**Kick-off: benchtop rotator for microplates**

Sample-prep labs doing bead binding, extraction and washing need their sealed microplates turned end over end, slowly and for a set time. Shakers leave beads at the bottom of deep wells. We will build a benchtop rotator that carries four plates, and sell 1,000 a year.

**Ware**
- Footprint to ANSI/SLAS 1 (127.76 x 85.48 mm), heights from 14.35 to 41 mm plus sealing foil, in any mix.
- A full deep-well plate weighs up to 300 g, a full low plate 100 g. Hold each with at least twice its weight.

**Use**
- 15 to 70 rpm, with speed and run time set on the machine.
- It must run with plates on one side only, and stay still while a plate is changed.
- Changing a plate takes no tools and at most 20 N. The machine must not need holding down.
- The plate carrier comes out for washing, and later to make way for tube carriers: no tools, at most 35 N.
- A hand caught by the moving plates must feel no more than 10 N.

**Limits**
- While turning: 440 mm long, 180 mm deep, 200 mm high.
- 3 kg with empty plates.
- Runs from the labs' 12 V, 2 A adapter with a 5.5 x 2.1 mm barrel plug.
- Wiped with water or 70% ethanol. Drips will land on the controls and must not get in.

**Cost and making**
- Factory cost: 190 euros.
- We are a sheet-metal and turning shop. The tooling budget covers two moulds at most, and two people assemble by hand.

# The design

**What the plates ask for**

Four full plates weigh 4 x 2.94 = 11.8 N. With about 5 N for the carrier, the supports share 17 N, or 9 N an end. The worst running torque comes from two full plates on one side. Their centres lie about 23 mm from the axis, so 2 x 2.94 x 0.023 = 0.135 N m. Changing a plate is harder on the drive: 11 N of hand force at 68 mm gives 0.75 N m, with the motor off.

**Two plates on each face**

Four plates in a row take 342 mm. With a drive unit of 98 mm that is already 440 mm, before any gap or bearing. A two-by-two field on one face is at least 171 mm across the axis, and with 41 mm plates it swings a circle of about 192 mm, past the 180 mm depth. So two plates go on each face of a flat holder, back to back, which also balances a full load.

Laid end to end along the axis with the same gaps, two plates would need a holder of about 340 mm and a machine of 483 mm. Laid crosswise, they fit a 255 mm holder. The stations are 123 mm apart, which leaves 37 mm between plates for fingers.

The top edge of a sealed 41 mm plate then swings at √(62.45² + 43.45²) = 76 mm, and the clamp adds 3 mm or a little more. The axis lies 83 mm above the base, so about 3 mm stays free.

**Held at both ends**

A holder hung from the motor alone would put about 17 N x 155 mm = 2.6 N m on a 6 mm shaft, reversed every turn, and its sag would eat into the 3 mm gap. An idler bearing at the far end relieves both. It needs an upright, so the base is an L.

The base is 2 mm steel with 8 mm folded edges. Its section has a second moment of about 470 mm⁴, against 60 for a plain strip. Flat 4 mm plate would be as stiff but adds about 0.63 kg, and 2.44 + 0.63 = 3.07 kg is past the limit. The folded edges must stop at the corner bend, where the upright's bending moment is greatest, so a 4 mm filler is welded into each side there.

The base is only 90 mm wide, and with all its feet under it the machine would tip while a clamp is hooked. Two foot bars, 18 mm strips of 2 mm steel, are welded across it and carry four of the six feet 74 mm from the middle. They lie beyond the plates' ends, clear of the 3 mm gap, and step down 2 mm beside the base, so that all six feet are alike.

The holder is 2.5 mm aluminium. It sags about 0.3 mm under full plates; at 1.5 mm thick it would sag 1.4 mm.

**One clamp for 14 and 41 mm**

A stiff wire bail suits one plate height. A screwed cover needs nearly 27 mm of adjustment. I use a long, limp extension spring, 0.4 mm wire, 3 mm across and 350 mm long, linked into a loop. It is captive at one end of the nest, crosses over the plate and hooks under two catches. Between a low and a deep plate the loop grows by about 95 mm, but at 0.015 N/mm that adds only 1.4 N. All four clamps are the same cheap bought spring.

Each nest is folded from 1 mm steel, with curled knuckles, catches and side locators. A moulded nest would need a third mould. One nest shape serves all four places, and four rivets hold each back-to-back pair.

**Letting the holder go**

Thumbscrews at both ends would be slow and could be left loose. Instead, a spring behind an acetal bush pushes the holder onto the drive. Pushing the holder 6.5 mm toward the idler draws its 7 mm drive stub out of the coupling, whose mouth starts 1 mm from the holder. That end then lifts out.

A 3 mm cross pin in the coupling drives a slot in the stub. The slot tapers 5 degrees a side, so the spring seats both flanks on the pin and takes up the play. The spring works out at 2.2 N/mm: 4.5 mm of compression gives 10 N in use, and 11 mm gives 24.5 N at full stroke.

**A drive that stays put**

A spur gearmotor could turn back under the 0.75 N m of a plate change. A bought worm gearmotor holds 2.5 N m unpowered. Its motor hangs down from the gearbox and uses the height that the plates already demand. A 4 mm steel bracket carries it straight to the base, through a window in the housing's tray, so the housing need not carry the holder.

The current limit holds torque to 0.57 N m. That is four times the one-sided load, and about 7 N at the 80 mm rim.

**Housing and controls**

Push buttons would leave gaps for ethanol. Touch pads work through the closed top instead, under a bonded polycarbonate lens that also covers the digits. The shell and tray are ABS, and they use both moulds. They need draft, even walls, cored bosses and side cores: the shell's for its shaft and rear openings, the tray's for its lug holes. The lens is die-cut from sheet, which needs no mould.

**Making and buying the rest**

Base, foot bars, bracket, holder and nests are laser-cut, and all but the holder are folded. Idler body, bush and cap, coupling and stubs are turned; the idler spring is coiled. At 1,000 a year none of these earns a dedicated tool. Gearmotor, clamp springs, switch, jack, feet, standoffs and fasteners are bought.

**Order of assembly**

1. Weld the fillers and foot bars to the base and coat it, then fit the feet and the idler.
2. Rivet the nests to the holder, add the stubs, then thread the clamp springs and link their eyes.
3. Fit lens, panel board, jack and switch to the shell. Bring in the motor on its bracket from below, then close the unit with the tray and main board.
4. Slide the coupling onto the motor shaft, set the holder in the idler, and screw the unit to the base.
5. Set the coupling along the shaft for the 6.5 mm stroke and lock its set screw.

**Check against the brief**

- **Plates:** height met, fit not shown yet. The nests leave about 0.7 mm of play in all, but the standard's ±0.5 mm along a plate's sides leaves only 0.2 mm of it for folding the nest, whose tolerance has still to be set. 41 mm plates clear the base by about 3 mm, or 2.5 mm with sag and bearing play.
- **Grip:** to be tested. I estimate 14 N on the upper plates and at least 9 N on the lower ones, where the loop is laid round the plate's corners. The need is 6 N. Low plates get about 5.5 N against 2 N.
- **Speed:** to be tested under load; the motor runs free at 90 rpm. Speed and time are set on four touch keys.
- **One-sided load:** met, 0.135 of 0.57 N m.
- **Still during a change:** to be tested. The gearbox holds 2.5 N m against at most 0.75 + 0.135 = 0.89 N m. At that torque the slot's 5 degree flanks push the holder back with about 2 x 113 N x tan 5° = 20 N against the spring's 10 N, so friction on the pin must hold the rest.
- **Plate change within 20 N:** to be tested, estimated at 11 N.
- **No holding down:** to be tested. I estimate 8 N to unhook a clamp and 11 N to hook it. At the catches, 107 mm above the bench, feet 35 mm from the middle would let the machine tip at 23 N x 35 / 107 = 7.5 N. On the foot bars, with one empty plate aboard instead of four, it tips at 21 N x 74 / 107 = 14.5 N, above the 11 N. Sliding is to be tested, as 11 N then needs a friction of 0.52 under the feet.
- **Holder release within 35 N:** 24.5 N from the spring; friction is to be tested.
- **Caught hand:** missed near the axis. The current limit gives about 7 N at the rim, 9 N when a one-sided load adds its weight, and more than 10 N within 70 mm of the axis. The blow from the turning mass comes on top, also at the rim, and has still to be worked out. The gap under the plates is still an unguarded pinch point. Before release the machine needs a cover that keeps hands out while the plates turn, and that stops the motor when it is opened. Its hinge, its switch and the room to lift the holder out have still to be worked out, and the model doesn't have this cover yet.
- **Size while turning:** met without the cover, 398 x 160 x 173 mm. The cover must stay within 440 mm long, 180 mm deep and 200 mm high.
- **Mass:** met without the cover, 2.44 kg. That leaves 0.56 kg for it and the parts against drips.
- **Adapter:** met, 16 of 24 W.
- **Wiping and drips:** not met yet. The top with its touch keys is closed, but the shaft opening, rear vents and power switch have no seal. The switch needs a sealing boot, the shaft a splash ring and the vents a hood, none of which is in the model yet. To be tested with them, as is how the ABS and polycarbonate stand 70% ethanol at their screws and glue.
- **Moulds:** met, two. The cover and the vents' hood must therefore be folded from sheet.
- **Cost:** not costed. Four like nests, one stock spring, folded sheet and only two moulds serve it. The foot bars add to it, and so will the cover and the parts against drips. The whole parts list must be priced against the 190 euros before release, with a timed assembly, as it isn't shown that two people can build 1,000 a year.

design.py (build123d, millimetres) builds the pieces and their assembly, and ends with product, the parts list, where each made piece names the folder of its shop programs. Its other words: bodies: what moves as one, the first standing still; joins: how the copies of a body hold; joints: a tree, each at 0 in the pose drawn; after: joints that move first; holds_by: the pair that keeps a setting, or hand, or load; stops: copies that meet at the end of a range; followers: pushed along until they touch; springs: their two ends; order: each copy with the way it comes from, and how far; show: about six seconds of the product at work; set: formed after fitting; comes_out: pulls right out; along: threaded on before the wire is fixed; prop: only held or worked on; flexes: a piece that bends as the hinge; pushed: stays until it is moved on; bends: pressed aside as the other moves; in_place: wound, tied or threaded where it sits; carries: the load of its use; yearly: how many are made in a year; spec: the ratings, loads, sizes and flows of such a product; harnesses: wires and cables with their ends, holds and runs, cut to length. Part 1 of 2:

FILE: design.py
"""Benchtop rotator with a holder for four microplates."""

from math import cos, radians, sin, tan

from build123d import *


# Base: a shallow channel with one end bent up
BASE_L, BASE_W, BASE_T, BASE_R, EDGE_H = 392, 90, 2, 2, 8
BASE_TOP, UPRIGHT_H, CORNER_R = 10, 122, 3
EDGE_BREAK = 0.3  # on the cut edges that a hand meets
UPRIGHT_X = -BASE_L / 2 + EDGE_H
AXIS_Z = BASE_TOP + 83
FOOT_D, FOOT_H, FOOT_WEB = 12, 8, 4
BASE_FEET = [(183, y) for y in (-35, 35)]
# Foot bars: across the base beyond the plates' ends, and stepped down beside it to the level of its own feet
BAR_XS, BAR_FOOT_Y, BAR_W, BAR_SEAT, BAR_END, BAR_BEND = (-175, 76), 74, 18, 46, 19.3, 8
BAR_SLOPE = (BASE_T - (2 * BASE_R + BASE_T) * (1 - cos(radians(BAR_BEND)))) / sin(radians(BAR_BEND))
FEET = BASE_FEET + [(x, y) for x in BAR_XS for y in (-BAR_FOOT_Y, BAR_FOOT_Y)]
BASE_SLOT, IDLER_HOLE = (5.5, 3.4), 16.6  # the slots let the housing settle against the motor bracket
M3_CLEAR, M4_CLEAR, CSK_D, PILOT, CHAMFER, LEAD_IN = 3.4, 4.5, 6.8, 2.4, 0.5, 0.3

# Holder
HOLDER_L, HOLDER_W, HOLDER_T, HOLDER_R = 255, 134, 2.5, 10
HOLDER_X, TILT, STATION_PITCH = -50, 31, 123
STUB_D, STUB_HEAD_D, STUB_HEAD_L, TONGUE_W, TONGUE_L, NOTCH_PLAY = 5.9, 18, 14.5, 8, 1.2, 0.3  # the heads lie under the holder
STUB_HOLES = [(4.5, 0), (11, 0), (7.75, -5.5)]
IDLER_STUB_L, DRIVE_STUB_D, DRIVE_STUB_L, RELEASE = 8, 7.9, 7, 6.5
PIN_D, PIN_AT = 3, 4.5
SLOT_TAPER, SLOT_SPARE = 5, 1  # degrees a side: the idler spring wedges both flanks on the pin, clear of the slot's root
SLOT_ROOT, SLOT_R = PIN_AT - SLOT_SPARE, PIN_D / 2 - SLOT_SPARE * sin(radians(SLOT_TAPER))

# Nest: ANSI/SLAS 1 (SBS) footprint, with 0.7 of play
NEST_L, NEST_W, NEST_T, NEST_R = 128.45, 86.25, 1, 0.5
KEEPER_W, KEEPER_PITCH, KEEPER_ROOT, LOCATOR_L = 15, 41, 58, 30
KNUCKLE_R, CATCH_R, LIP_Z = 1.8, 2.4, 14.3
NEST_WINDOW = (26, 70, 5)
RIVET_D, RIVET_HOLE, RIVET_HEAD_D, RIVET_HEAD_H = 2, 2.2, 3.7, 0.8  # flat heads, under the 2 that a plate's wells stand above its base
RIVETS = [(x, y) for x in (-18, 18) for y in (-45, 45)]  # between the wells
# Each bent edge as rows of (straight, angle, inside radius), from its keeper's or locator's root
KEEPER_FOOT, KEEPER_H = (NEST_L / 2 - NEST_R - KEEPER_ROOT, 90, NEST_R), LIP_Z - NEST_T - NEST_R
KNUCKLE = [KEEPER_FOOT, (KEEPER_H - KNUCKLE_R, -270, KNUCKLE_R)]
CATCH = [KEEPER_FOOT, (KEEPER_H - CATCH_R, -110, CATCH_R), (1, 140, 1), (7, 0, 0)]
LOCATOR_ROOT = (KEEPER_PITCH + KEEPER_W) / 2
LOCATOR = [(NEST_W / 2 - NEST_R - LOCATOR_ROOT, 90, NEST_R), (5, -30, NEST_R), (3.5, 0, 0)]

# Deep-well plate, ANSI/SLAS 1 and 4, and its foil
PLATE_L, PLATE_W, PLATE_H, PLATE_FLANGE = 127.76, 85.48, 41, 2.41
BODY_L, BODY_W, WELL_PITCH, WELL_W, FOIL_T = 124.5, 82.3, 9, 8, 0.2

# Clamps, in the nest's frame. Each is a long, limp coil spring, threaded through the knuckles and linked into a loop by its end eyes.
# It is stretched crosswise over the plate and hooked under the catches, and so follows any plate from 14 to 45 high:
# on a plain plate of 14.35 it is 425 long and presses with 5.5 N, on a deep-well plate of 44 it is 530 long and presses with 14 N.
COIL_D, COIL_BEND = 3, 3
COIL_WIRE, COIL_FREE = 0.4, 350
EYE_X, COIL_END_X = 1.15, 1.9
HINGE_Y, BAR_Y = (NEST_L / 2 + NEST_T + r for r in (KNUCKLE_R, CATCH_R))
HINGE_Z = LIP_Z - COIL_D / 2  # the coil pulls to the top of its knuckles and catches
BAR_X, SHOULDER_X, SHOULDER_Y = 32, 24, 65.5
WIDE_X, WIDE_Y, WIDE_Z = 43, 33, 17  # the lower loops are the same spring, laid round their deep plates' near corners
PRESS_Z = NEST_T + PLATE_H + FOIL_T + COIL_D / 2
# A loop's near legs and front run are its bow, which bends outward at the plate's edge until it is clear of the catches.
BOW_Z, BOW_OUT = 40, 14
BOW_Y, WIDE_BOW_Y = (y + (BAR_Y - y) * (PRESS_Z - BOW_Z) / (PRESS_Z - z) for y, z in ((SHOULDER_Y, HINGE_Z), (WIDE_Y, WIDE_Z)))
CLAMP_OPEN = 176  # where the loop meets the holder's edge

# Idler, along z from the upright's inner face outward
KNOB_D, KNOB_L = 20, 4
IDLER_PILOT_D, IDLER_PILOT_L = IDLER_HOLE - 0.2, BASE_T - 0.2
IDLER_THREAD, IDLER_THREAD_L, IDLER_RELIEF = 16, 9, 1.5  # M16 x 1
IDLER_L, IDLER_TAIL_D, IDLER_BORE, IDLER_LIP, IDLER_MOUTH = 12, 14.6, 12.5, 1, 10.4
NOSE_D, NOSE_L, BUSH_D, BUSH_L, SOCKET_D, SOCKET_L = 10, 4.5, 12.3, 10.5, 6.2, 3.5
BUSH_FLOOR, BUSH_BORE = 1.5, 9.6
CAP_L, CAP_FLOOR, CAP_BORE, CAP_THREAD_L = 12, 1, 15, 8.5
SPRING_D, SPRING_WIRE, SPRING_COILS, SPRING_FREE = 9.2, 0.9, 4.5, 18.5
NOSE_X = HOLDER_X - HOLDER_L / 2 - IDLER_STUB_L + SOCKET_L
SPRING_X = NOSE_X - SOCKET_L - BUSH_FLOOR
OVERTRAVEL = UPRIGHT_X + KNOB_L - IDLER_LIP - (NOSE_X - NOSE_L)
CAP_X = UPRIGHT_X - BASE_T
SPRING_L = SPRING_X - (CAP_X - CAP_L + CAP_FLOOR)

# Housing, about its own middle, from the shell's rim
UNIT_X, UNIT_L, UNIT_W, UNIT_R, WALL, DRAFT = 146, 98, 87, 15, 2.5, 1
TRAY_H, JACKET_H, SHELL_H, STEP = 5.5, 112.5, 116.5, 2.5
GROOVE_FOOT, GROOVE_HEAD, GROOVE_FLARE = 9, 16, 7
LENS_L, LENS_W, LENS_R, LENS_T, LENS_PLAY = 82, 71, 8, 1.5, 0.2
KEY_PITCH, KEY_Y = 15, -14.5
KEYS = [((i - 1.5) * KEY_PITCH, KEY_Y) for i in range(4)]
DIGITS_Y, DIGITS_PITCH, DIGITS_WINDOW = 9.5, 11.5, (27, 25)
RIM_Z = BASE_TOP + TRAY_H
SHAFT_Z, SHAFT_HOLE, MOUNT_PITCH = AXIS_Z - RIM_Z, 16, 31
SIDE_HOLE, SIDE_SEAT_D, SIDE_SEAT_T = 5.4, 8.4, 1.9  # the side screws tighten on standoffs, round which the wall floats by 0.6
TOP_WALL, INSIDE_R = 2, 0.8
CEILING = SHELL_H - LENS_T - TOP_WALL
BOSS_D, BOSS_H, BOSS_HOLE_L, BOARD_T, BOARD_R, BOARD_HOLE = 6, 7.5, 8.5, 1.6, 3, 3.2
PANEL_SIZE, PANEL_HOLES = (70, 64), (61, 55)
MAIN_X, MAIN_SIZE, MAIN_HOLES = 20, (46, 64), (38, 56)
SWITCH_X, JACK_X, INLET_Z, SWITCH_HOLE, JACK_HOLE = 20, -6, 42, (19.2, 12.9), 8.2
VENT_SIZE, VENT_PITCH, VENTS, VENT_Z = (14, 2), 5, 9, 21  # for air and the buzzer
LUG_XS, LUG_Z, LUG_SIZE = (-24, 20), 4, (6, 7, 7)
TRAY_BAND, TRAY_DRAFT = 2, 10
LIP_H, LIP_T, LIP_PLAY = 3, 1.5, 0.2
TRAY_WINDOW_X, TRAY_WINDOW = -24.5, (42, 46)
TRAY_SCREWS, TRAY_BOSS_H = [(-35, -30), (-35, 30), (30, 0)], 4.5

# Drive, along x
BRACKET_X = UNIT_X - 44.8  # the bracket's face, against the shell's pads
BRACKET_W, BRACKET_T, BRACKET_R, BRACKET_FOOT, BRACKET_BORE = 42, 4, 4, 40, 10
BRACKET_HOLES = [(x, y) for x in (16, BRACKET_FOOT - 6) for y in (-14, 14)]
STANDOFF_D, STANDOFF_L, WASHER_T = 4.2, 6, 0.5
MOTOR_X = BRACKET_X + BRACKET_T
STANDOFF_X = MOTOR_X - STANDOFF_L
# Worm gearmotor of the 46 x 32 pattern, with four M3 on 33 x 18; its motor hangs under the gearbox
GEARBOX, GEARBOX_TOP, GEARBOX_BOSS, GEARBOX_THREAD_L = (32, 46, 22), 15, 4, 8
MOTOR_HOLES = [(x, y) for x in (-9, 9) for y in (9, -24)]
MOTOR_D, MOTOR_L, SHAFT_D, SHAFT_FLAT, SHAFT_L = 28, 44, 6, 2.5, 15
MOTOR_SOCKET = (MOTOR_D / 2 + 2, GEARBOX_TOP - GEARBOX[1] - MOTOR_L + 4, GEARBOX_BOSS + GEARBOX[2] / 2)
COUPLING_D, COUPLING_L, COUPLING_GAP = 14, 21.5, 1
COUPLING_BORE, MOUTH_D, MOUTH_L, PIN_HOLE, SET_SCREW_D, SET_SCREW_AT = 6.03, 8.03, 7, 2.98, 4, 16.5
COUPLING_X = HOLDER_X + HOLDER_L / 2 + COUPLING_GAP
PAD_D, PAD_H = 10, BOSS_H + 0.3  # foam, 10 high as bought and drawn as it sits, a quarter squeezed

# Rocker switch, about its pivot in the wall's face: a sprung plunger in the rocker's stem tips a see-saw blade on its cradle
ROCK, PIVOT_D, PIVOT_L, SWITCH_PLAY = 12, 1.6, 12.4, 0.1
ROCKER_W, LEDGE_DEPTH, STEM_D, STEM_L = 10, 2, 5.2, 6
CHAMBER, CHAMBER_DEPTH, CRADLE_DEPTH, TAB_PITCH, CONTACT_R = (11, 6), 10, 8.5, 7, 0.8
BLADE, BLADE_EARS, BLADE_T, BLADE_TILT = (10, 4), (1, 8), 0.5, 10
HORN_PITCH, HORN_W, HORN_H = 6.9, 2, 4
PLUNGER_D, PLUNGER_BORE, PLUNGER_L, PLUNGER_FLOOR, PLUNGER_R, PLUNGER_STROKE = 3.6, 3, 7, 2.5, 1, 0.6
CLICK_D, CLICK_WIRE, CLICK_RATE, CLICK_FREE, CLICK_SEAT = 2.8, 0.4, 1.9, 11, 1
CONTACT_DEPTH = CRADLE_DEPTH + (CONTACT_R + TAB_PITCH / 2 * sin(radians(BLADE_TILT))) / cos(radians(BLADE_TILT))
PLUNGER_REACH = PLUNGER_R + (CRADLE_DEPTH * cos(radians(BLADE_TILT)) - BLADE_T - PLUNGER_R) / cos(radians(ROCK + BLADE_TILT))
CLICK_L = CLICK_SEAT + PLUNGER_REACH - PLUNGER_FLOOR

UP = (Align.CENTER, Align.CENTER, Align.MIN)
DOWN = (Align.CENTER, Align.CENTER, Align.MAX)


def rod(d, z0, z1, mode=Mode.ADD):
    with Locations((0, 0, z0)):
        return Cylinder(d / 2, z1 - z0, align=UP, mode=mode)


def rim(part, d, z):
    return [e for e in part.edges().filter_by(GeomType.CIRCLE) if abs(e.radius - d / 2) < 0.01 and abs(e.arc_center.Z - z) < 0.01]


def strip(start, heading, rows, t):
    """Section of bent sheet: its middle line leaves start along heading, by rows of (straight, angle, inside radius)."""
    with BuildSketch() as section:
        with BuildLine():
            ends = []
            for side in (-t / 2, t / 2):
                way = Vector(1, 0).rotate(Axis.Z, heading)
                first = at = Vector(start) + way.rotate(Axis.Z, 90) * side
                for straight, angle, radius in rows:
                    if straight:
                        at = Line(at, at + way * straight) @ 1
                    if angle:
                        at = JernArc(at, way, radius + t / 2 - (side if angle > 0 else -side), angle) @ 1
                        way = way.rotate(Axis.Z, angle)
                ends.append((first, at))
            for pair in zip(*ends):
                Line(*pair)
        make_face()
    return section.face()


def make_base():
    bend = BASE_R + BASE_T
    edge, web = EDGE_H - bend, BASE_W - 2 * bend
    channel = strip(((BASE_T - BASE_W) / 2, -EDGE_H), 90, [(edge, -90, BASE_R), (web, -90, BASE_R), (edge, 0, 0)], BASE_T)
    with BuildPart() as base:
        extrude(Plane.YZ.offset(UPRIGHT_X + BASE_R) * channel, BASE_L - EDGE_H - BASE_R, dir=(1, 0, 0))
        extrude(Pos(UPRIGHT_X, 0, BASE_R) * Rot(0, 0, -90) * channel, UPRIGHT_H - BASE_R, dir=(0, 0, 1))
        extrude(Plane.XZ * strip((UPRIGHT_X - BASE_T / 2, BASE_R), -90, [(0, 90, BASE_R)], BASE_T), web / 2, both=True)
        along, up = base.faces().group_by(Axis.X), base.faces().group_by(Axis.Z)
        seams = [e for f in along[0] for e in f.edges().sort_by(Axis.Z)[:1]] + [e for f in up[0] for e in f.edges().sort_by(Axis.X)[:1]]  # welded to the fillers
        chamfer({e for f in along[0] + along[-1] + up[0] + up[-1] for e in f.edges() if e not in seams}, EDGE_BREAK)
        with Locations(BASE_FEET):
            Hole(3 / 2)
        with Locations((BRACKET_X, 0)), Locations(BRACKET_HOLES):
            Hole(M4_CLEAR / 2)
        with BuildSketch(), Locations((UNIT_X, 0)), Locations(TRAY_SCREWS):
            SlotOverall(*BASE_SLOT)
        extrude(amount=-BASE_T, mode=Mode.SUBTRACT)
        with Locations(Plane.YZ.offset(UPRIGHT_X)), Locations((0, AXIS_Z - BASE_TOP)):
            Hole(IDLER_HOLE / 2)
    return base.part


def make_corner_filler():
    with BuildPart() as filler:
        with BuildSketch() as outline:
            Rectangle(EDGE_H + BASE_R, EDGE_H + BASE_R, align=Align.MAX)
            fillet(outline.vertices().sort_by_distance((0, 0))[-1], CORNER_R)
            Circle(BASE_R, mode=Mode.SUBTRACT)
        extrude(amount=BASE_R + BASE_T)
    return filler.part


def make_foot_bar():
    rows = [(BAR_SEAT, -BAR_BEND, BASE_R), (BAR_SLOPE, BAR_BEND, BASE_R), (BAR_END, 0, 0)]
    with BuildPart() as bar:
        for turn in (0, 180):
            extrude(Rot(0, 0, turn) * (Plane.YZ * strip((0, BASE_T / 2), 0, rows, BASE_T)), BAR_W / 2, both=True)
        ends = bar.edges().filter_by(Axis.Z).group_by(Axis.Y)
        fillet(ends[0] + ends[-1], CORNER_R)
        with Locations([(0, -BAR_FOOT_Y), (0, BAR_FOOT_Y)]):
            Hole(3 / 2)
    return bar.part


def make_holder_plate():
    with BuildPart() as plate:
        with BuildSketch():
            RectangleRounded(HOLDER_L, HOLDER_W, HOLDER_R)
            with GridLocations(HOLDER_L, 0, 2, 1):
                Rectangle(2 * (TONGUE_L + NOTCH_PLAY), TONGUE_W + 2 * NOTCH_PLAY, mode=Mode.SUBTRACT)
        extrude(amount=HOLDER_T / 2, both=True)
        with Locations([(side * (HOLDER_L / 2 - x), y, HOLDER_T) for side in (-1, 1) for x, y in STUB_HOLES]):
            Hole(3.2 / 2)
        with GridLocations(STATION_PITCH, 0, 2, 1), Locations(RIVETS):
            Hole(RIVET_HOLE / 2)
    return plate.part


def make_nest():
    with BuildPart() as nest:
        with BuildSketch():
            Rectangle(2 * LOCATOR_ROOT, 2 * KEEPER_ROOT)
            RectangleRounded(*NEST_WINDOW, mode=Mode.SUBTRACT)
            with Locations(RIVETS):
                Circle(RIVET_HOLE / 2, mode=Mode.SUBTRACT)
        extrude(amount=NEST_T)
        for rows, turn in ((KNUCKLE, 0), (CATCH, 180)):
            section = strip((KEEPER_ROOT, NEST_T / 2), 0, rows, NEST_T)
            for x in (-KEEPER_PITCH / 2, KEEPER_PITCH / 2):
                extrude(Rot(0, 0, turn) * (Plane.YZ.offset(x) * section), KEEPER_W / 2, both=True)
        for turn in (0, 180):
            extrude(Rot(0, 0, turn) * (Plane.XZ * strip((LOCATOR_ROOT, NEST_T / 2), 0, LOCATOR, NEST_T)), LOCATOR_L / 2, both=True)
    return nest.part


def clamp_corners(wide):
    """The coil's way from one eye round the crossed loop to the other."""
    if wide:
        near = [(WIDE_X, WIDE_Y, PRESS_Z), (WIDE_X, BAR_Y, WIDE_Z), (LOCATOR_ROOT + COIL_D / 2, BAR_Y, HINGE_Z)]
    else:
        near = [(SHOULDER_X, SHOULDER_Y, PRESS_Z), (BAR_X, BAR_Y, HINGE_Z)]
    under = [(BAR_X, HINGE_Y, HINGE_Z), (SHOULDER_X, SHOULDER_Y, PRESS_Z), *((-x, -y, z) for x, y, z in near)]
    over = [(-x, y, z) for x, y, z in under]
    x, y, _ = near[0]
    over.insert(2, (0, SHOULDER_Y - (y + SHOULDER_Y) * SHOULDER_X / (x + SHOULDER_X), PRESS_Z + COIL_D + 0.1))
    loop = over[::-1] + under if wide else under + over[::-1]
    _, y, z = loop[0]
    return [(COIL_END_X, y, z), *loop, (-COIL_END_X, y, z)]


def make_clamp(wide, bow):
    corners = clamp_corners(wide)
    with BuildPart() as clamp:
        with BuildLine() as path:
            FilletPolyline(corners, radius=COIL_BEND)
        with BuildSketch(Plane(corners[0], z_dir=(1, 0, 0))):
            Circle(COIL_D / 2)
            Circle(COIL_D / 2 - COIL_WIRE, mode=Mode.SUBTRACT)
        sweep(path=path.wire())
        with Locations((0, *corners[0][1:])), Locations(Pos(EYE_X, 0), Pos(-EYE_X, 0) * Rot(90, 0, 0)):
            Torus((COIL_D - COIL_WIRE) / 2, COIL_WIRE / 2)
        Box(NEST_L, NEST_L, BOW_Z, align=(Align.CENTER, Align.MAX, Align.MIN), mode=Mode.INTERSECT if bow else Mode.SUBTRACT)
    return clamp.part


def make_upper_clamp():
    return make_clamp(wide=False, bow=False)


def make_upper_clamp_bow():
    return make_clamp(wide=False, bow=True)


def make_lower_clamp():
    return make_clamp(wide=True, bow=False)


def make_lower_clamp_bow():
    return make_clamp(wide=True, bow=True)


def slot_flank(length):
    """One flank of the drive slot, from its round root to beyond the stub's tip, as (along, across)."""
    a, end = radians(SLOT_TAPER), length + 1.5
    along, across = SLOT_ROOT - SLOT_R * sin(a), SLOT_R * cos(a)
    return [(along, across), (end, across + (end - along) * tan(a))]


def make_stub(d, length, side, slotted):
    with BuildPart() as stub:
        rod(STUB_HEAD_D, -STUB_HEAD_L, 0)
        chamfer(rim(stub, STUB_HEAD_D, 0), CHAMFER)
        with Locations((0, -HOLDER_T / 2, 0)):
            Box(STUB_HEAD_D, STUB_HEAD_D, STUB_HEAD_L, align=(Align.CENTER, Align.MIN, Align.MAX), mode=Mode.SUBTRACT)
        rod(d, 0, length)
        chamfer(rim(stub, d, length), CHAMFER)
        with Locations((0, -HOLDER_T / 2, 0)):  # a tongue that lies in the holder's notch
            Box(TONGUE_W, HOLDER_T, TONGUE_L, align=(Align.CENTER, Align.MIN, Align.MAX))
        with Locations(Plane.ZX), Locations([(-x, side * y) for x, y in STUB_HOLES]):
            Hole(3 / 2)
        if slotted:
            flank = slot_flank(length)
            with BuildSketch(Plane.ZX):
                with BuildLine():
                    sides = Polyline(*flank, *((x, -y) for x, y in reversed(flank)))
                    ThreePointArc(sides @ 1, (SLOT_ROOT - SLOT_R, 0), sides @ 0)
                make_face()
            extrude(amount=d, both=True, mode=Mode.SUBTRACT)
    return stub.part


def make_idler_stub():
    return make_stub(STUB_D, IDLER_STUB_L, -1, slotted=False)


def make_drive_stub():
    return make_stub(DRIVE_STUB_D, DRIVE_STUB_L, 1, slotted=True)


def make_idler_body():
    with BuildPart() as body:
        rod(KNOB_D, -KNOB_L, 0)
        rod(IDLER_TAIL_D, 0, IDLER_L)
        rod(IDLER_PILOT_D, 0, IDLER_PILOT_L)
        rod(IDLER_THREAD, IDLER_PILOT_L + IDLER_RELIEF, IDLER_THREAD_L)
        chamfer(rim(body, KNOB_D, -KNOB_L), CHAMFER)
        chamfer(rim(body, IDLER_THREAD, IDLER_THREAD_L), 0.65)
        rod(IDLER_BORE, IDLER_LIP - KNOB_L, IDLER_L, Mode.SUBTRACT)
        Hole(IDLER_MOUTH / 2)
        chamfer(rim(body, IDLER_BORE, IDLER_L), LEAD_IN)
    return body.part


def make_idler_bush():
    with BuildPart() as bush:
        rod(NOSE_D, 0, NOSE_L)
        rod(BUSH_D, NOSE_L, BUSH_L)
        rod(SOCKET_D, 0, SOCKET_L, Mode.SUBTRACT)
        rod(BUSH_BORE, SOCKET_L + BUSH_FLOOR, BUSH_L, Mode.SUBTRACT)
        chamfer(rim(bush, SOCKET_D, 0) + rim(bush, NOSE_D, 0), CHAMFER)
    return bush.part


def make_idler_cap():
    with BuildPart() as cap:
        rod(KNOB_D, 0, CAP_L)
        chamfer(rim(cap, KNOB_D, 0) + rim(cap, KNOB_D, CAP_L), CHAMFER)
        rod(CAP_BORE, 0, CAP_L - CAP_FLOOR, Mode.SUBTRACT)
        rod(IDLER_THREAD, 0, CAP_THREAD_L, Mode.SUBTRACT)
    return cap.part


def make_tube(outside, bore, length):
    with BuildPart() as tube:
        rod(outside, 0, length)
        if bore:
            Hole(bore / 2)
    return tube.part


def make_idler_spring():
    return make_tube(SPRING_D, SPRING_D - 2 * SPRING_WIRE, SPRING_L)


def make_coupling():
    with BuildPart() as coupling:
        rod(COUPLING_D, 0, COUPLING_L)
        Hole(COUPLING_BORE / 2)
        rod(MOUTH_D, 0, MOUTH_L, Mode.SUBTRACT)
        chamfer(rim(coupling, COUPLING_D, 0) + rim(coupling, MOUTH_D, 0) + rim(coupling, COUPLING_D, COUPLING_L) + rim(coupling, COUPLING_BORE, COUPLING_L), CHAMFER)
        with Locations(Plane.XZ), Locations((0, PIN_AT - COUPLING_GAP)):
            Hole(PIN_HOLE / 2)
        with Locations(Plane.XZ), Locations((0, SET_SCREW_AT)):
            Cylinder(SET_SCREW_D / 2, COUPLING_D, align=UP, mode=Mode.SUBTRACT)
    return coupling.part


def make_motor_bracket():
    bend, height = BRACKET_R + BRACKET_T, AXIS_Z - BASE_TOP
    rows = [(BRACKET_FOOT - bend, -90, BRACKET_R), (height + BRACKET_W / 2 - bend, 0, 0)]
    with BuildPart() as bracket:
        extrude(Plane.XZ * strip((BRACKET_FOOT, BRACKET_T / 2), 180, rows, BRACKET_T), BRACKET_W / 2, both=True)
        fillet(bracket.edges().filter_by(Axis.X).group_by(Axis.Z)[-1] + bracket.edges().filter_by(Axis.Z).group_by(Axis.X)[-1], BRACKET_R)
        with Locations(BRACKET_HOLES):
            Hole(4 / 2)
        with Locations(Plane.YZ), Locations((0, height)):
            Hole(BRACKET_BORE / 2)
            with GridLocations(MOUNT_PITCH, MOUNT_PITCH, 2, 2):
                Hole(STANDOFF_D / 2)
            with Locations(MOTOR_HOLES), Locations(Rot(180, 0, 0)):
                CounterSinkHole(M3_CLEAR / 2, CSK_D / 2, counter_sink_angle=90)
    return bracket.part


def drafted(inset, height):
    """The housing's outline, inset and drawn up from the rim with its draft."""
    with BuildPart() as block:
        with BuildSketch():
            RectangleRounded(UNIT_L - 2 * inset, UNIT_W - 2 * inset, UNIT_R - inset)
        extrude(amount=height, taper=DRAFT)
    return block.part


def groove(wider):
    """The front groove, which flares into the step round the crown."""
    foot, head = GROOVE_FOOT / 2 + wider, GROOVE_HEAD / 2 + wider
    with BuildPart() as cutter:
        with BuildSketch(Plane.XZ.offset(UNIT_W / 4)) as outline:
            Polygon((0, 0), (foot, 0), (head, JACKET_H - wider), (25, JACKET_H - wider), (25, SHELL_H), (0, SHELL_H), align=None)
            fillet(outline.vertices().sort_by_distance((head, JACKET_H))[0], GROOVE_FLARE - wider)
            mirror(about=Plane.YZ)
        extrude(amount=UNIT_W / 2)
    return cutter.part


def wall_at(half, z):
    return half - z * tan(radians(DRAFT))


def shell_outside():
    with BuildPart() as crown:
        add(drafted(STEP, SHELL_H))
        fillet(crown.edges().group_by(Axis.Z)[-1], STEP)
    with BuildPart() as outside:
        add(drafted(0, JACKET_H))
        add(groove(0), mode=Mode.SUBTRACT)
        skin = outside.faces().filter_by(lambda f: 0.005 < f.normal_at().Z < 0.02)
        fillet([e for f in skin for e in f.edges() if e.center().Z > 1 and sum(e in g.edges() for g in skin) == 1], 1.8)
        add(crown.part)
        with BuildSketch(Plane.XY.offset(SHELL_H)):
            RectangleRounded(LENS_L + 2 * LENS_PLAY, LENS_W + 2 * LENS_PLAY, LENS_R + LENS_PLAY)
        extrude(amount=-LENS_T, mode=Mode.SUBTRACT)
    return outside.part


def shell_room():
    with BuildPart() as room:
        add(drafted(WALL, JACKET_H - WALL))
        add(groove(WALL), mode=Mode.SUBTRACT)
        fillet(room.edges().group_by(Axis.Z)[-1], INSIDE_R)
        add(drafted(WALL + STEP, CEILING))
        with BuildSketch(Plane.XY.offset(CEILING - BOSS_H)), GridLocations(*PANEL_HOLES, 2, 2):
            Circle(BOSS_D / 2)
        extrude(amount=BOSS_H, taper=-1, mode=Mode.SUBTRACT)
        fillet(room.edges().group_by(Axis.Z)[-1], INSIDE_R)
        with Locations((0, DIGITS_Y, CEILING)):
            Box(*DIGITS_WINDOW, TOP_WALL, align=UP)
        with BuildSketch(Plane.XY.offset(CEILING - BOSS_H)), GridLocations(*PANEL_HOLES, 2, 2):
            Circle(PILOT / 2)
        extrude(amount=BOSS_HOLE_L, taper=0.6)
        with Locations((BRACKET_X - UNIT_X, 0, SHAFT_Z - MOUNT_PITCH / 2 - 5)), GridLocations(0, MOUNT_PITCH, 1, 2):
            Box(WALL, 10, MOUNT_PITCH + 9, align=(Align.MAX, Align.CENTER, Align.MIN), mode=Mode.SUBTRACT)
    return room.part


def side_holes():
    with BuildPart() as pins:
        with Locations(Plane.YZ.offset(BRACKET_X - UNIT_X)), Locations((0, SHAFT_Z)):
            rod(SHAFT_HOLE, -5, 1)
            with GridLocations(MOUNT_PITCH, MOUNT_PITCH, 2, 2):
                rod(SIDE_HOLE, -5, 1)
                rod(SIDE_SEAT_D, -5, -SIDE_SEAT_T)
    return pins.part


def rear_holes():
    with BuildPart() as pins:
        with BuildSketch(Plane.XZ.offset(-UNIT_W / 2 - 1)):
            with Locations((SWITCH_X, INLET_Z)):
                Rectangle(*SWITCH_HOLE)
            with Locations((JACK_X, INLET_Z)):
                Circle(JACK_HOLE / 2)
            with Locations((0, VENT_Z)), GridLocations(VENT_PITCH, 0, VENTS, 1):
                SlotOverall(*VENT_SIZE, rotation=90)
            with Locations([(x, LUG_Z) for x in LUG_XS]):
                Circle(BOARD_HOLE / 2)
        extrude(amount=6)
    return pins.part


def make_shell():
    with BuildPart() as shell:
        add(shell_outside())
        add([shell_room(), side_holes(), rear_holes()], mode=Mode.SUBTRACT)
    return shell.part


def tray_outline(inset):
    with BuildSketch() as outline:
        RectangleRounded(UNIT_L - 2 * inset, UNIT_W - 2 * inset, UNIT_R - inset)
        with Locations((0, -UNIT_W / 2)):
            Rectangle(GROOVE_FOOT + 2 * inset, 2 * (STEP + inset), mode=Mode.SUBTRACT)
    return outline.face()


LUG_Y = UNIT_W / 2 - WALL


def lug_holes():
    with BuildPart() as pins:
        with BuildSketch(Plane.XZ.offset(-LUG_Y)), Locations([(x, LUG_Z) for x in LUG_XS]):
            Circle(PILOT / 2)
        extrude(amount=LUG_SIZE[1])
    return pins.part


def make_tray():
    with BuildPart() as tray:
        extrude(tray_outline(0), TRAY_BAND, dir=(0, 0, -1))
        extrude(Pos(0, 0, -TRAY_BAND) * tray_outline(0), TRAY_H - TRAY_BAND, dir=(0, 0, -1), taper=TRAY_DRAFT)
        extrude(Pos(0, 0, -TRAY_H) * tray_outline(WALL), TRAY_H - WALL, dir=(0, 0, 1), taper=1, mode=Mode.SUBTRACT)
        fillet(tray.edges().filter_by_position(Axis.Z, -WALL - 0.01, -WALL + 0.01), INSIDE_R)
        extrude(tray_outline(WALL + LIP_PLAY) - tray_outline(WALL + LIP_PLAY + LIP_T), LIP_H, dir=(0, 0, 1))
        with Locations((-UNIT_L / 2, 0)):  # no lip beside the bracket
            Box(UNIT_R, TRAY_WINDOW[1], LIP_H, align=UP, mode=Mode.SUBTRACT)
        with BuildSketch(), Locations([(x, LUG_Y) for x in LUG_XS]):
            Rectangle(*LUG_SIZE[:2], align=(Align.CENTER, Align.MAX))
        extrude(amount=LUG_SIZE[2], taper=DRAFT)
        with BuildSketch(Plane.XY.offset(-WALL)), Locations([(x, LUG_Y - LUG_SIZE[1] / 2) for x in LUG_XS]):
            Rectangle(2.5, 3.5)
        extrude(amount=WALL + 1, taper=1, mode=Mode.SUBTRACT)
        with BuildSketch(Plane.XY.offset(BOSS_H)), Locations((MAIN_X, 0)), GridLocations(*MAIN_HOLES, 2, 2):
            Circle(BOSS_D / 2)
        extrude(amount=-BOSS_H, taper=-1)
        fillet(rim(tray, BOSS_D + 2 * BOSS_H * tan(radians(1)), 0), INSIDE_R)
        with BuildSketch(Plane.XY.offset(BOSS_H)), Locations((MAIN_X, 0)), GridLocations(*MAIN_HOLES, 2, 2):
            Circle(PILOT / 2)
        extrude(amount=-BOSS_HOLE_L, taper=0.6, mode=Mode.SUBTRACT)
        with BuildSketch(), Locations((TRAY_WINDOW_X, 0)):  # the bracket's foot stands on the base
            RectangleRounded(*TRAY_WINDOW, 2)
        extrude(amount=-TRAY_H, mode=Mode.SUBTRACT)
        for z, height in ((0, TRAY_BOSS_H), (-WALL, WALL - TRAY_H)):  # bosses for the screws from the base
            with BuildSketch(Plane.XY.offset(z)), Locations(TRAY_SCREWS):
                Circle(BOSS_D / 2 + 0.5)
            extrude(amount=height, taper=DRAFT)
        with BuildSketch(Plane.XY.offset(-TRAY_H)), Locations(TRAY_SCREWS):
            Circle(PILOT / 2)
        extrude(amount=BOSS_HOLE_L, taper=0.6, mode=Mode.SUBTRACT)
        add(lug_holes(), mode=Mode.SUBTRACT)
    return tray.part


def make_lens():
    with BuildPart() as lens:
        with BuildSketch():
            RectangleRounded(LENS_L, LENS_W, LENS_R)
        extrude(amount=LENS_T)
    return lens.part


def make_board(size, holes):
    with BuildPart() as board:
        with BuildSketch():
            RectangleRounded(*size, BOARD_R)
            with GridLocations(*holes, 2, 2):
                Circle(BOARD_HOLE / 2, mode=Mode.SUBTRACT)
        extrude(amount=BOARD_T)
    return board.part


def make_main_board():
    return make_board(MAIN_SIZE, MAIN_HOLES)


def make_panel_board():
    return make_board(PANEL_SIZE, PANEL_HOLES)


# Bought parts


def make_microplate():
    with BuildPart() as plate:
        with BuildSketch():
            RectangleRounded(PLATE_W, PLATE_L, 3)
        extrude(amount=PLATE_FLANGE)
        with BuildSketch():
            RectangleRounded(BODY_W, BODY_L, 2)
        extrude(amount=PLATE_H)
        Box(BODY_W - 2, BODY_L - 2, 2, align=UP, mode=Mode.SUBTRACT)
        with Locations((0, 0, PLATE_H)), GridLocations(WELL_PITCH, WELL_PITCH, 8, 12):
            Box(WELL_W, WELL_W, PLATE_H - 3, align=DOWN, mode=Mode.SUBTRACT)
    return plate.part


def make_foil():
    with BuildPart() as dimple:
        with BuildSketch():
            Rectangle(WELL_W, WELL_W)
        with BuildSketch(Plane.XY.offset(-0.8)):
            Rectangle(2, 2)
        loft(ruled=True)
    with BuildPart() as foil:
        with BuildSketch(Plane.XY.offset(FOIL_T)):
            RectangleRounded(BODY_W + 2 * FOIL_T, BODY_L + 2 * FOIL_T, 2 + FOIL_T)
        extrude(amount=-3)
        with BuildSketch():
            RectangleRounded(BODY_W, BODY_L, 2)
        extrude(amount=-3, mode=Mode.SUBTRACT)
        with GridLocations(WELL_PITCH, WELL_PITCH, 8, 12):
            add(dimple.part)
            add(Pos(0, 0, FOIL_T) * dimple.part, mode=Mode.SUBTRACT)
    return foil.part


def make_gearmotor():
    with BuildPart() as motor:
        with BuildSketch(Plane.XY.offset(GEARBOX_BOSS)), Locations((0, GEARBOX_TOP)):
            RectangleRounded(*GEARBOX[:2], 3, align=(Align.CENTER, Align.MAX))
        extrude(amount=GEARBOX[2])
        with Locations(MOTOR_HOLES):
            rod(7.5, 0, GEARBOX_BOSS)
            rod(3, 0, GEARBOX_THREAD_L, Mode.SUBTRACT)
        with BuildSketch(Plane.XZ.offset(GEARBOX[1] - GEARBOX_TOP)), Locations((0, MOTOR_SOCKET[2])):
            Circle(MOTOR_D / 2)
        extrude(amount=MOTOR_L)
        with Locations(MOTOR_SOCKET):  # socket of the Hall sensor's board
            Box(6, 7, 16)
            Box(6, 4.8, 14, mode=Mode.SUBTRACT)
        rod(12, 1, GEARBOX_BOSS)
        rod(SHAFT_D + 0.05, 0, SHAFT_L, Mode.SUBTRACT)
    return motor.part


def make_motor_shaft():
    with BuildPart() as shaft:
        rod(SHAFT_D, -SHAFT_L, SHAFT_L)
        chamfer(rim(shaft, SHAFT_D, -SHAFT_L), 0.4)
        with Locations((0, -SHAFT_FLAT, -SHAFT_L)):
            Box(SHAFT_D, 1, 12, align=(Align.CENTER, Align.MAX, Align.MIN), mode=Mode.SUBTRACT)
    return shaft.part


def make_screw(d, length, head_d, head_h, kind):
    with BuildPart() as screw:
        rod(d, -length, 0)
        chamfer(rim(screw, d, -length), 0.12 * d)
        if kind == "countersunk":
            Cone(d / 2, head_d / 2, (head_d - d) / 2, align=DOWN)
        elif head_h:
            rod(head_d, 0, head_h)
            fillet(rim(screw, head_d, head_h), head_h * {"pan": 0.55, "button": 0.85, "cap": 0.1}[kind])
        with BuildSketch(Plane.XY.offset(head_h)):
            if kind == "pan":
                Rectangle(d, d / 4)
                Rectangle(d / 4, d)
            else:
                RegularPolygon((2.5 if kind == "cap" else 2) / 2, 6, major_radius=False)
        extrude(amount=-1.4, mode=Mode.SUBTRACT)
    return screw.part


def make_rivet():
    grip = HOLDER_T + 2 * NEST_T
    with BuildPart() as rivet:
        rod(RIVET_HEAD_D, 0, RIVET_HEAD_H)
        rod(RIVET_D, -grip, 0)
        rod(RIVET_HEAD_D, -grip - RIVET_HEAD_H, -grip)
    return rivet.part


def make_foot():
    with BuildPart() as foot:
        Cone(FOOT_D / 2 - 1, FOOT_D / 2, FOOT_H, align=UP)
        Hole(3.2 / 2)
        rod(6.5, 0, FOOT_H - FOOT_WEB, Mode.SUBTRACT)
    return foot.part


def make_jack():
    with BuildPart() as jack:  # takes a 5.5 x 2.1 barrel plug
        rod(10, 0, 2)
        rod(8, -8, 0)
        rod(6.5, -13, -8)
        rod(5.7, -7, 2, Mode.SUBTRACT)
        rod(2, -7, 1)
    return jack.part


def make_jack_nut():
    with BuildPart() as nut:
        with BuildSketch():
            RegularPolygon(13 / 2, 6, major_radius=False)
            Circle(8 / 2, mode=Mode.SUBTRACT)
        extrude(amount=4)
    return nut.part


def make_switch_body():
    with BuildPart() as body:
        Box(21, 15, 2, align=UP)
        Box(19, 12.7, 11, align=DOWN)
        with BuildSketch(Plane.XZ):  # barbs behind the wall
            Polygon((-10, -WALL - 0.05), (-9.5, -7), (9.5, -7), (10, -WALL - 0.05), align=None)
        extrude(amount=3, both=True)
        with Locations((0, 0, -11)), GridLocations(TAB_PITCH, 0, 2, 1):
            Box(0.8, 4.8, 6, align=DOWN)
        with Locations((0, 0, -LEDGE_DEPTH)):
            Box(17.6, ROCKER_W + 0.4, 4, align=UP, mode=Mode.SUBTRACT)
        with BuildSketch():
            Rectangle(*CHAMBER)
            Rectangle(*(size + 0.3 for size in BLADE_EARS))
        extrude(amount=-CHAMBER_DEPTH, mode=Mode.SUBTRACT)
        with Locations(Plane.XZ):
            Cylinder((PIVOT_D + SWITCH_PLAY) / 2, SWITCH_HOLE[1], mode=Mode.SUBTRACT)
        with BuildSketch(Plane.XZ):
            Polygon((-1, -CHAMBER_DEPTH), (1, -CHAMBER_DEPTH), (0, -CRADLE_DEPTH), align=None)
        extrude(amount=CHAMBER[1] / 2, both=True)
        with Locations((0, 0, -CONTACT_DEPTH)), GridLocations(TAB_PITCH, 0, 2, 1):  # the supply's contact, and a dead rest opposite
            Sphere(CONTACT_R)
    return body.part


def make_rocker():
    rise = (7 - LEDGE_DEPTH * tan(radians(ROCK))) * tan(radians(2 * ROCK))
    with BuildPart() as rocker:
        with BuildSketch(Plane.XZ):  # its two ends stop on the body's ledges
            Polygon((-8, -LEDGE_DEPTH), (-1, -LEDGE_DEPTH), (7, rise - LEDGE_DEPTH), (6, 5), (0, 3), (-8, 3), align=None)
        extrude(amount=ROCKER_W / 2, both=True)
        with Locations(Plane.XZ):
            Cylinder(PIVOT_D / 2, PIVOT_L)
        with Locations(Rot(0, -ROCK, 0)):
            rod(STEM_D, -STEM_L, 0)
            rod(PLUNGER_D + SWITCH_PLAY, -STEM_L, CLICK_SEAT, Mode.SUBTRACT)
    return rocker.part


def make_rocker_plunger():
    with BuildPart() as plunger:
        with Locations((0, 0, PLUNGER_R)):
            Sphere(PLUNGER_R, arc_size2=0, align=DOWN)
        rod(2 * PLUNGER_R, PLUNGER_R, 2 * PLUNGER_R)
        rod(PLUNGER_D, 2 * PLUNGER_R, PLUNGER_L)
        rod(PLUNGER_BORE, PLUNGER_FLOOR, PLUNGER_L, Mode.SUBTRACT)
    return plunger.part


def make_rocker_spring():
    return make_tube(CLICK_D, CLICK_D - 2 * CLICK_WIRE, CLICK_L)


def make_contact_blade():
    with BuildPart() as blade:
        with BuildSketch():
            Rectangle(*BLADE)
            Rectangle(*BLADE_EARS)
        extrude(amount=BLADE_T)
        with GridLocations(HORN_PITCH, 0, 2, 1):  # horns, by which the stem forces a stuck contact open
            Box(BLADE_T, HORN_W, HORN_H, align=UP)
    return blade.part


HOLDER = Pos(HOLDER_X, 0, AXIS_Z) * Rot(TILT, 0, 0)
STATIONS = [HOLDER * Rot(0, face, 0) * Pos(x, 0, HOLDER_T / 2) for face in (0, 180) for x in (-STATION_PITCH / 2, STATION_PITCH / 2)]
UNIT = Pos(UNIT_X, 0, RIM_Z)
RIGHTWARD, LEFTWARD, OVER = Rot(90, 90, 0), Rot(90, -90, 0), Rot(180, 0, 0)
MOUNT = [Pos(x, y) for x in (-MOUNT_PITCH / 2, MOUNT_PITCH / 2) for y in (-MOUNT_PITCH / 2, MOUNT_PITCH / 2)]


def on_axis(x, way, turn=0):
    return Pos(x, 0, AXIS_Z) * Rot(turn, 0, 0) * way


def on_rear(x, z):
    return UNIT * Pos(x, wall_at(UNIT_W / 2, z), z) * Rot(DRAFT - 90, 0, 0)

COUPLING, MOTOR = on_axis(COUPLING_X, RIGHTWARD, TILT), on_axis(MOTOR_X, RIGHTWARD)
MAIN, PANEL = UNIT * Pos(MAIN_X, 0, BOSS_H), UNIT * Pos(0, 0, CEILING - BOSS_H - BOARD_T)
SWITCH, JACK = on_rear(SWITCH_X, INLET_Z), on_rear(JACK_X, INLET_Z)
STEM, CRADLE = SWITCH * Rot(0, -ROCK, 0), SWITCH * Pos(0, 0, -CRADLE_DEPTH)

if __name__ == "__main__":
    filler, foot_bar, foot, nest, rivet, microplate, foil = make_corner_filler(), make_foot_bar(), make_foot(), make_nest(), make_rivet(), make_microplate(), make_foil()
    upper_clamp, lower_clamp, pad = make_upper_clamp(), make_lower_clamp(), make_tube(PAD_D, 0, PAD_H)
    upper_bow, lower_bow = make_upper_clamp_bow(), make_lower_clamp_bow()
    foot_screw, bracket_screw, tapping_screw = make_screw(3, 8, 5.6, 2.4, "pan"), make_screw(4, 6, 8, 3.1, "pan"), make_screw(2.9, 9.5, 5.5, 2.4, "pan")
    stub_screw, motor_screw, side_screw = make_screw(3, 6, 5.5, 3, "cap"), make_screw(3, 10, 6.7, 0, "countersunk"), make_screw(3, 6, 5.7, 1.65, "button")
    standoff, washer = make_tube(STANDOFF_D, 3, STANDOFF_L), make_tube(7, 3.2, WASHER_T)
    assembly = Compound(children=[
        Pos(0, 0, BASE_TOP) * make_base(),  # Base-1
        *[Pos(UPRIGHT_X + BASE_R, y, BASE_TOP + BASE_R) * Rot(90, 0, 0) * filler for y in (BASE_R + BASE_T - BASE_W / 2, BASE_W / 2)],  # Corner filler
        *[Pos(x, 0, BASE_TOP) * foot_bar for x in BAR_XS],  # Foot bar
        *[Pos(x, y) * foot for x, y in FEET],  # Foot
        *[Pos(x, y, FOOT_H - FOOT_WEB) * OVER * foot_screw for x, y in FEET],  # Foot screw, thread lock
        on_axis(UPRIGHT_X, LEFTWARD) * make_idler_body(),  # Idler body-1
        on_axis(NOSE_X, LEFTWARD) * make_idler_bush(),  # Idler bush-1
        on_axis(SPRING_X, LEFTWARD) * make_idler_spring(),  # Idler spring-1
        on_axis(CAP_X, LEFTWARD) * make_idler_cap(),  # Idler cap-1
        HOLDER * make_holder_plate(),  # Holder plate-1
        *[at * nest for at in STATIONS],  # Nest
        *[at * Pos(x, y, NEST_T) * rivet for at in STATIONS[:2] for x, y in RIVETS],  # Rivet
        on_axis(HOLDER_X - HOLDER_L / 2, LEFTWARD, TILT) * make_idler_stub(),  # Idler stub-1
        on_axis(HOLDER_X + HOLDER_L / 2, RIGHTWARD, TILT) * make_drive_stub(),  # Drive stub-1
        *[HOLDER * Pos(side * (HOLDER_L / 2 - x), y, HOLDER_T / 2) * stub_screw for side in (-1, 1) for x, y in STUB_HOLES],  # Stub screw, thread lock
        *[at * upper_clamp for at in STATIONS[:2]],  # Upper clamp
        *[at * lower_clamp for at in STATIONS[2:]],  # Lower clamp
        *[at * upper_bow for at in STATIONS[:2]],  # Upper clamp bow
        *[at * lower_bow for at in STATIONS[2:]],  # Lower clamp bow
        *[at * Pos(0, 0, NEST_T) * microplate for at in STATIONS],  # Microplate
        *[at * Pos(0, 0, NEST_T + PLATE_H) * foil for at in STATIONS],  # Sealing foil
        COUPLING * make_coupling(),  # Coupling-1
        COUPLING * Pos(0, COUPLING_D / 2, PIN_AT - COUPLING_GAP) * Rot(90, 0, 0) * make_tube(PIN_D, 0, COUPLING_D),  # Drive pin-1
        COUPLING * Pos(0, -SHAFT_FLAT - 4, SET_SCREW_AT) * Rot(90, 0, 0) * make_screw(SET_SCREW_D, 4, 0, 0, "set"),  # Set screw, thread lock-1
        Pos(BRACKET_X, 0, BASE_TOP) * make_motor_bracket(),  # Motor bracket-1
        *[MOTOR * at * OVER * standoff for at in MOUNT],  # Standoff
        MOTOR * make_gearmotor(),  # Gearmotor-1
        on_axis(MOTOR_X, RIGHTWARD, TILT) * make_motor_shaft(),  # Motor shaft-1
        *[MOTOR * Pos(x, y, 0.05 - BRACKET_T) * OVER * motor_screw for x, y in MOTOR_HOLES],  # Motor screw, thread lock
        *[Pos(BRACKET_X + x, y, BASE_TOP - BASE_T) * OVER * bracket_screw for x, y in BRACKET_HOLES],  # Bracket screw, thread lock
        UNIT * make_shell(),  # Shell-1
        *[on_axis(STANDOFF_X, LEFTWARD) * at * washer for at in MOUNT],  # Side washer
        *[on_axis(STANDOFF_X - WASHER_T, LEFTWARD) * at * side_screw for at in MOUNT],  # Side screw
        UNIT * make_tray(),  # Tray-1
        UNIT * Pos(0, 0, SHELL_H - LENS_T) * make_lens(),  # Lens-1
        PANEL * make_panel_board(),  # Panel board-1
        *[PANEL * Pos(x, y, BOARD_T) * pad for x, y in KEYS],  # Key pad
        MAIN * make_main_board(),  # Main board-1
        *[PANEL * at * OVER * tapping_screw for at in GridLocations(*PANEL_HOLES, 2, 2)],  # Tapping screw
        *[MAIN * at * Pos(0, 0, BOARD_T) * tapping_screw for at in GridLocations(*MAIN_HOLES, 2, 2)],  # Tapping screw
        *[on_rear(x, LUG_Z) * tapping_screw for x in LUG_XS],  # Tapping screw
        *[Pos(UNIT_X + x, y, BASE_TOP - BASE_T) * OVER * tapping_screw for x, y in TRAY_SCREWS],  # Tapping screw
        JACK * make_jack(),  # Jack-1
        JACK * Pos(0, 0, -WALL - 4) * make_jack_nut(),  # Jack nut-1
        SWITCH * make_switch_body(),  # Power switch-1
        SWITCH * make_rocker(),  # Rocker-1
        STEM * Pos(0, 0, CLICK_SEAT - CLICK_L) * make_rocker_spring(),  # Rocker spring-1
        STEM * Pos(0, 0, -PLUNGER_REACH) * make_rocker_plunger(),  # Rocker plunger-1
        CRADLE * Rot(0, BLADE_TILT, 0) * make_contact_blade(),  # Contact blade-1
    ])


def point(place, *xyz):
    return [round(v, 3) for v in (place * Pos(*xyz)).position]


def way(place, *xyz):
    return [round(v, 5) for v in (place * Pos(*xyz)).position - place.position]


def copies(name, last, first=1):
    return [f"{name}-{i}" for i in range(first, last + 1)]


def put(names, source, travel=20):
    return {"put": names if isinstance(names, list) else [names], "from": source, "travel": travel}


def thread(male, d, pitch, start, end, places=((0, 0),)):
    return [{"male": male, "d": d, "pitch": pitch, "from": [x, y, start], "to": [x, y, end]} for x, y in places]


LEFT, RIGHT, ABOVE, BELOW = [-1, 0, 0], [1, 0, 0], [0, 0, 1], [0, 0, -1]
FACE, BACK, OUTSIDE, INSIDE = way(HOLDER, 0, 0, 1), way(HOLDER, 0, 0, -1), way(JACK, 0, 0, 1), way(JACK, 0, 0, -1)
CLAMPS = copies("Upper clamp", 2) + copies("Lower clamp", 2)
BOWS = copies("Upper clamp bow", 2) + copies("Lower clamp bow", 2)
FACE_UP = [{}] * 2 + [{"spin": 180 - TILT}] * 2
EACH = list(enumerate(STATIONS, 1))
UNHOOKED = [{**FACE_UP[i - 1], f"bow {i}": BOW_OUT} for i, _ in EACH]
ON_BOW = {"grip": BOWS[1], "at": point(STATIONS[1], 0, -BAR_Y, HINGE_Z), "hold": "Holder plate-1",
          "by": [[BOWS[1], "Nest-2"], [CLAMPS[1], "Nest-2"], "the bought coil's tension"], "source": "worked"}
COIL = {"bought": f"extension spring with eyes, {COIL_WIRE} x {COIL_D} x {COIL_FREE}, stainless, 0.015 N/mm, initial tension 1.1 N",
        "material": "stainless spring steel 301", "finish": "stainless steel", "flexible": True}
GEARMOTOR = "self-locking worm gearmotor 46 x 32, 12 V 14 W, 90 rpm free, 0.6 Nm at 1.2 A, holds 2.5 Nm, with Hall sensor and suppression capacitors"
ROCKER_SWITCH = f"rocker switch 21 x 15, 6 A, operating force 4.5 N, with compression spring {CLICK_WIRE} x {CLICK_D}, {CLICK_RATE} N/mm, free length {CLICK_FREE}"
MOTOR_WIRES = [("M1", "red", 1.15), ("M2", "white", 1.15), ("GND", "black", 0.02), ("+5V", "blue", 0.02), ("HALL_A", "yellow", 0.01), ("HALL_B", "green", 0.01)]
PANEL_WIRES = [("+5V", "red", 0.15), ("GND", "black", 0.15), *((net, "grey", 0.01) for net in ("SDA", "SCL", "DIN", "CLK", "CS"))]

product = {
    "name": "Benchtop laboratory rotator with holder for four microplates",
    "yearly": 1000,
    "pieces": {
        "Base": {"folder": "base", "material": "mild steel S235", "finish": "#2a2b2d paint"},
        "Corner filler": {"folder": "corner_filler", "material": "mild steel S235", "finish": "#2a2b2d paint"},
        "Foot bar": {"folder": "foot_bar", "material": "mild steel S235", "finish": "#2a2b2d paint"},
        "Holder plate": {"folder": "holder_plate", "material": "aluminium 5052-H32", "finish": "black anodised"},
        "Nest": {"folder": "nest", "material": "steel DC01", "finish": "black paint"},
        "Upper clamp": {**COIL, "grams": 5.5},
        "Upper clamp bow": {**COIL, "grams": 1.5},
        "Lower clamp": {**COIL, "grams": 4.8},
        "Lower clamp bow": {**COIL, "grams": 2.2},
        "Idler stub": {"folder": "idler_stub", "material": "stainless steel 303", "finish": "blackened steel"},
        "Drive stub": {"folder": "drive_stub", "material": "stainless steel 303", "finish": "blackened steel"},
        "Idler body": {"folder": "idler_body", "material": "aluminium 6061-T6", "finish": "black anodised", "threads": thread(True, IDLER_THREAD, 1, IDLER_THREAD_L, IDLER_PILOT_L + IDLER_RELIEF)},
        "Idler bush": {"folder": "idler_bush", "material": "acetal (POM)", "finish": "black plastic"},
        "Idler spring": {"folder": "idler_spring", "material": "stainless steel 304", "finish": "stainless steel"},
        "Idler cap": {"folder": "idler_cap", "material": "aluminium 6061-T6", "finish": "black anodised", "threads": thread(False, IDLER_THREAD, 1, 0, CAP_THREAD_L)},
        "Coupling": {"folder": "coupling", "material": "aluminium 6061-T6", "finish": "black anodised"},
        "Motor bracket": {"folder": "motor_bracket", "material": "mild steel S235", "finish": "zinc steel"},
        "Shell": {"folder": "shell", "material": "ABS", "finish": "#eceeef plastic"},
        "Tray": {"folder": "tray", "material": "ABS", "finish": "#9cc6de plastic"},
        "Lens": {"folder": "lens", "material": "PC", "finish": "#55595c plastic"},  # smoked, printed on its back, and lets the digits shine through
        "Main board": {"folder": "main_board", "material": "FR4"},
        "Panel board": {"folder": "panel_board", "material": "FR4"},
        "Gearmotor": {"bought": GEARMOTOR, "material": "steel", "finish": "zinc steel", "grams": 200, "threads": thread(False, 3, 0.5, 0, GEARBOX_THREAD_L, MOTOR_HOLES)},
        "Motor shaft": {"bought": GEARMOTOR, "material": "steel", "finish": "steel", "grams": 7},
        "Drive pin": {"bought": "ISO2338 3x14"},
        "Set screw, thread lock": {"bought": "ISO4026 M4x4"},
        "Stub screw, thread lock": {"bought": "ISO4762 M3x6", "finish": "blackened steel"},
        "Motor screw, thread lock": {"bought": "ISO10642 M3x10"},
        "Standoff": {"bought": "STANDOFF M3x6"},
        "Side washer": {"bought": "ISO7089 M3"},
        "Side screw": {"bought": "ISO7380 M3x6", "finish": "blackened steel"},
        "Bracket screw, thread lock": {"bought": "ISO7045 M4x6"},
        "Foot screw, thread lock": {"bought": "ISO7045 M3x8"},
        "Tapping screw": {"bought": "TAPPING 2.9x9.5"},
        "Rivet": {"bought": "flat-head solid rivet 2 x 8", "material": "steel", "finish": "zinc steel", "grams": 0.3, "set": True},
        "Foot": {"bought": "screw-on rubber foot 12 x 8 with steel washer", "material": "rubber", "finish": "black rubber", "grams": 1},
        "Key pad": {"bought": "conductive foam touch-key pad 10 x 10 mm, self-adhesive", "material": "foam", "finish": "grey plastic", "grams": 0.1},
        "Jack": {"bought": "JACK 5.5x2.1"},
        "Jack nut": {"bought": "ISO4035 M8x1"},
        "Power switch": {"bought": ROCKER_SWITCH, "material": "PA6", "finish": "black plastic", "grams": 3},
        "Rocker": {"bought": ROCKER_SWITCH, "material": "PA6", "finish": "black plastic", "grams": 1},
        "Rocker spring": {"bought": ROCKER_SWITCH, "material": "spring steel", "finish": "steel", "grams": 0.1},
        "Rocker plunger": {"bought": ROCKER_SWITCH, "material": "PA6", "finish": "white plastic", "grams": 0.04},
        "Contact blade": {"bought": ROCKER_SWITCH, "material": "brass C260", "finish": "silver", "grams": 0.2},
        "Microplate": {"bought": "deep-well plate 96 x 2 ml", "material": "PP", "finish": "#cfd6de plastic", "grams": 95, "prop": True},
        "Sealing foil": {"bought": "heat-seal foil for microplates, aluminium on a PP layer", "material": "PP", "finish": "#f4f4f4 paint", "grams": 2, "prop": True},
    },
    "bodies": {
        "frame": ["Base-1"],
        "spindle": ["Motor shaft-1", "Coupling-1", "Drive pin-1", "Set screw, thread lock-1"],
        "holder": ["Holder plate-1", "Idler stub-1", "Drive stub-1", *copies("Nest", 4), *copies("Rivet", 8), *copies("Stub screw, thread lock", 6)],
        "bush": ["Idler bush-1"],
        "rocker": ["Rocker-1", "Rocker spring-1"],
        "plunger": ["Rocker plunger-1"],
        "blade": ["Contact blade-1"],
        **{f"clamp {i}": [CLAMPS[i - 1]] for i, _ in EACH},
        **{f"bow {i}": [BOWS[i - 1]] for i, _ in EACH},
        **{f"plate {i}": [f"Microplate-{i}", f"Sealing foil-{i}"] for i, _ in EACH},
    },
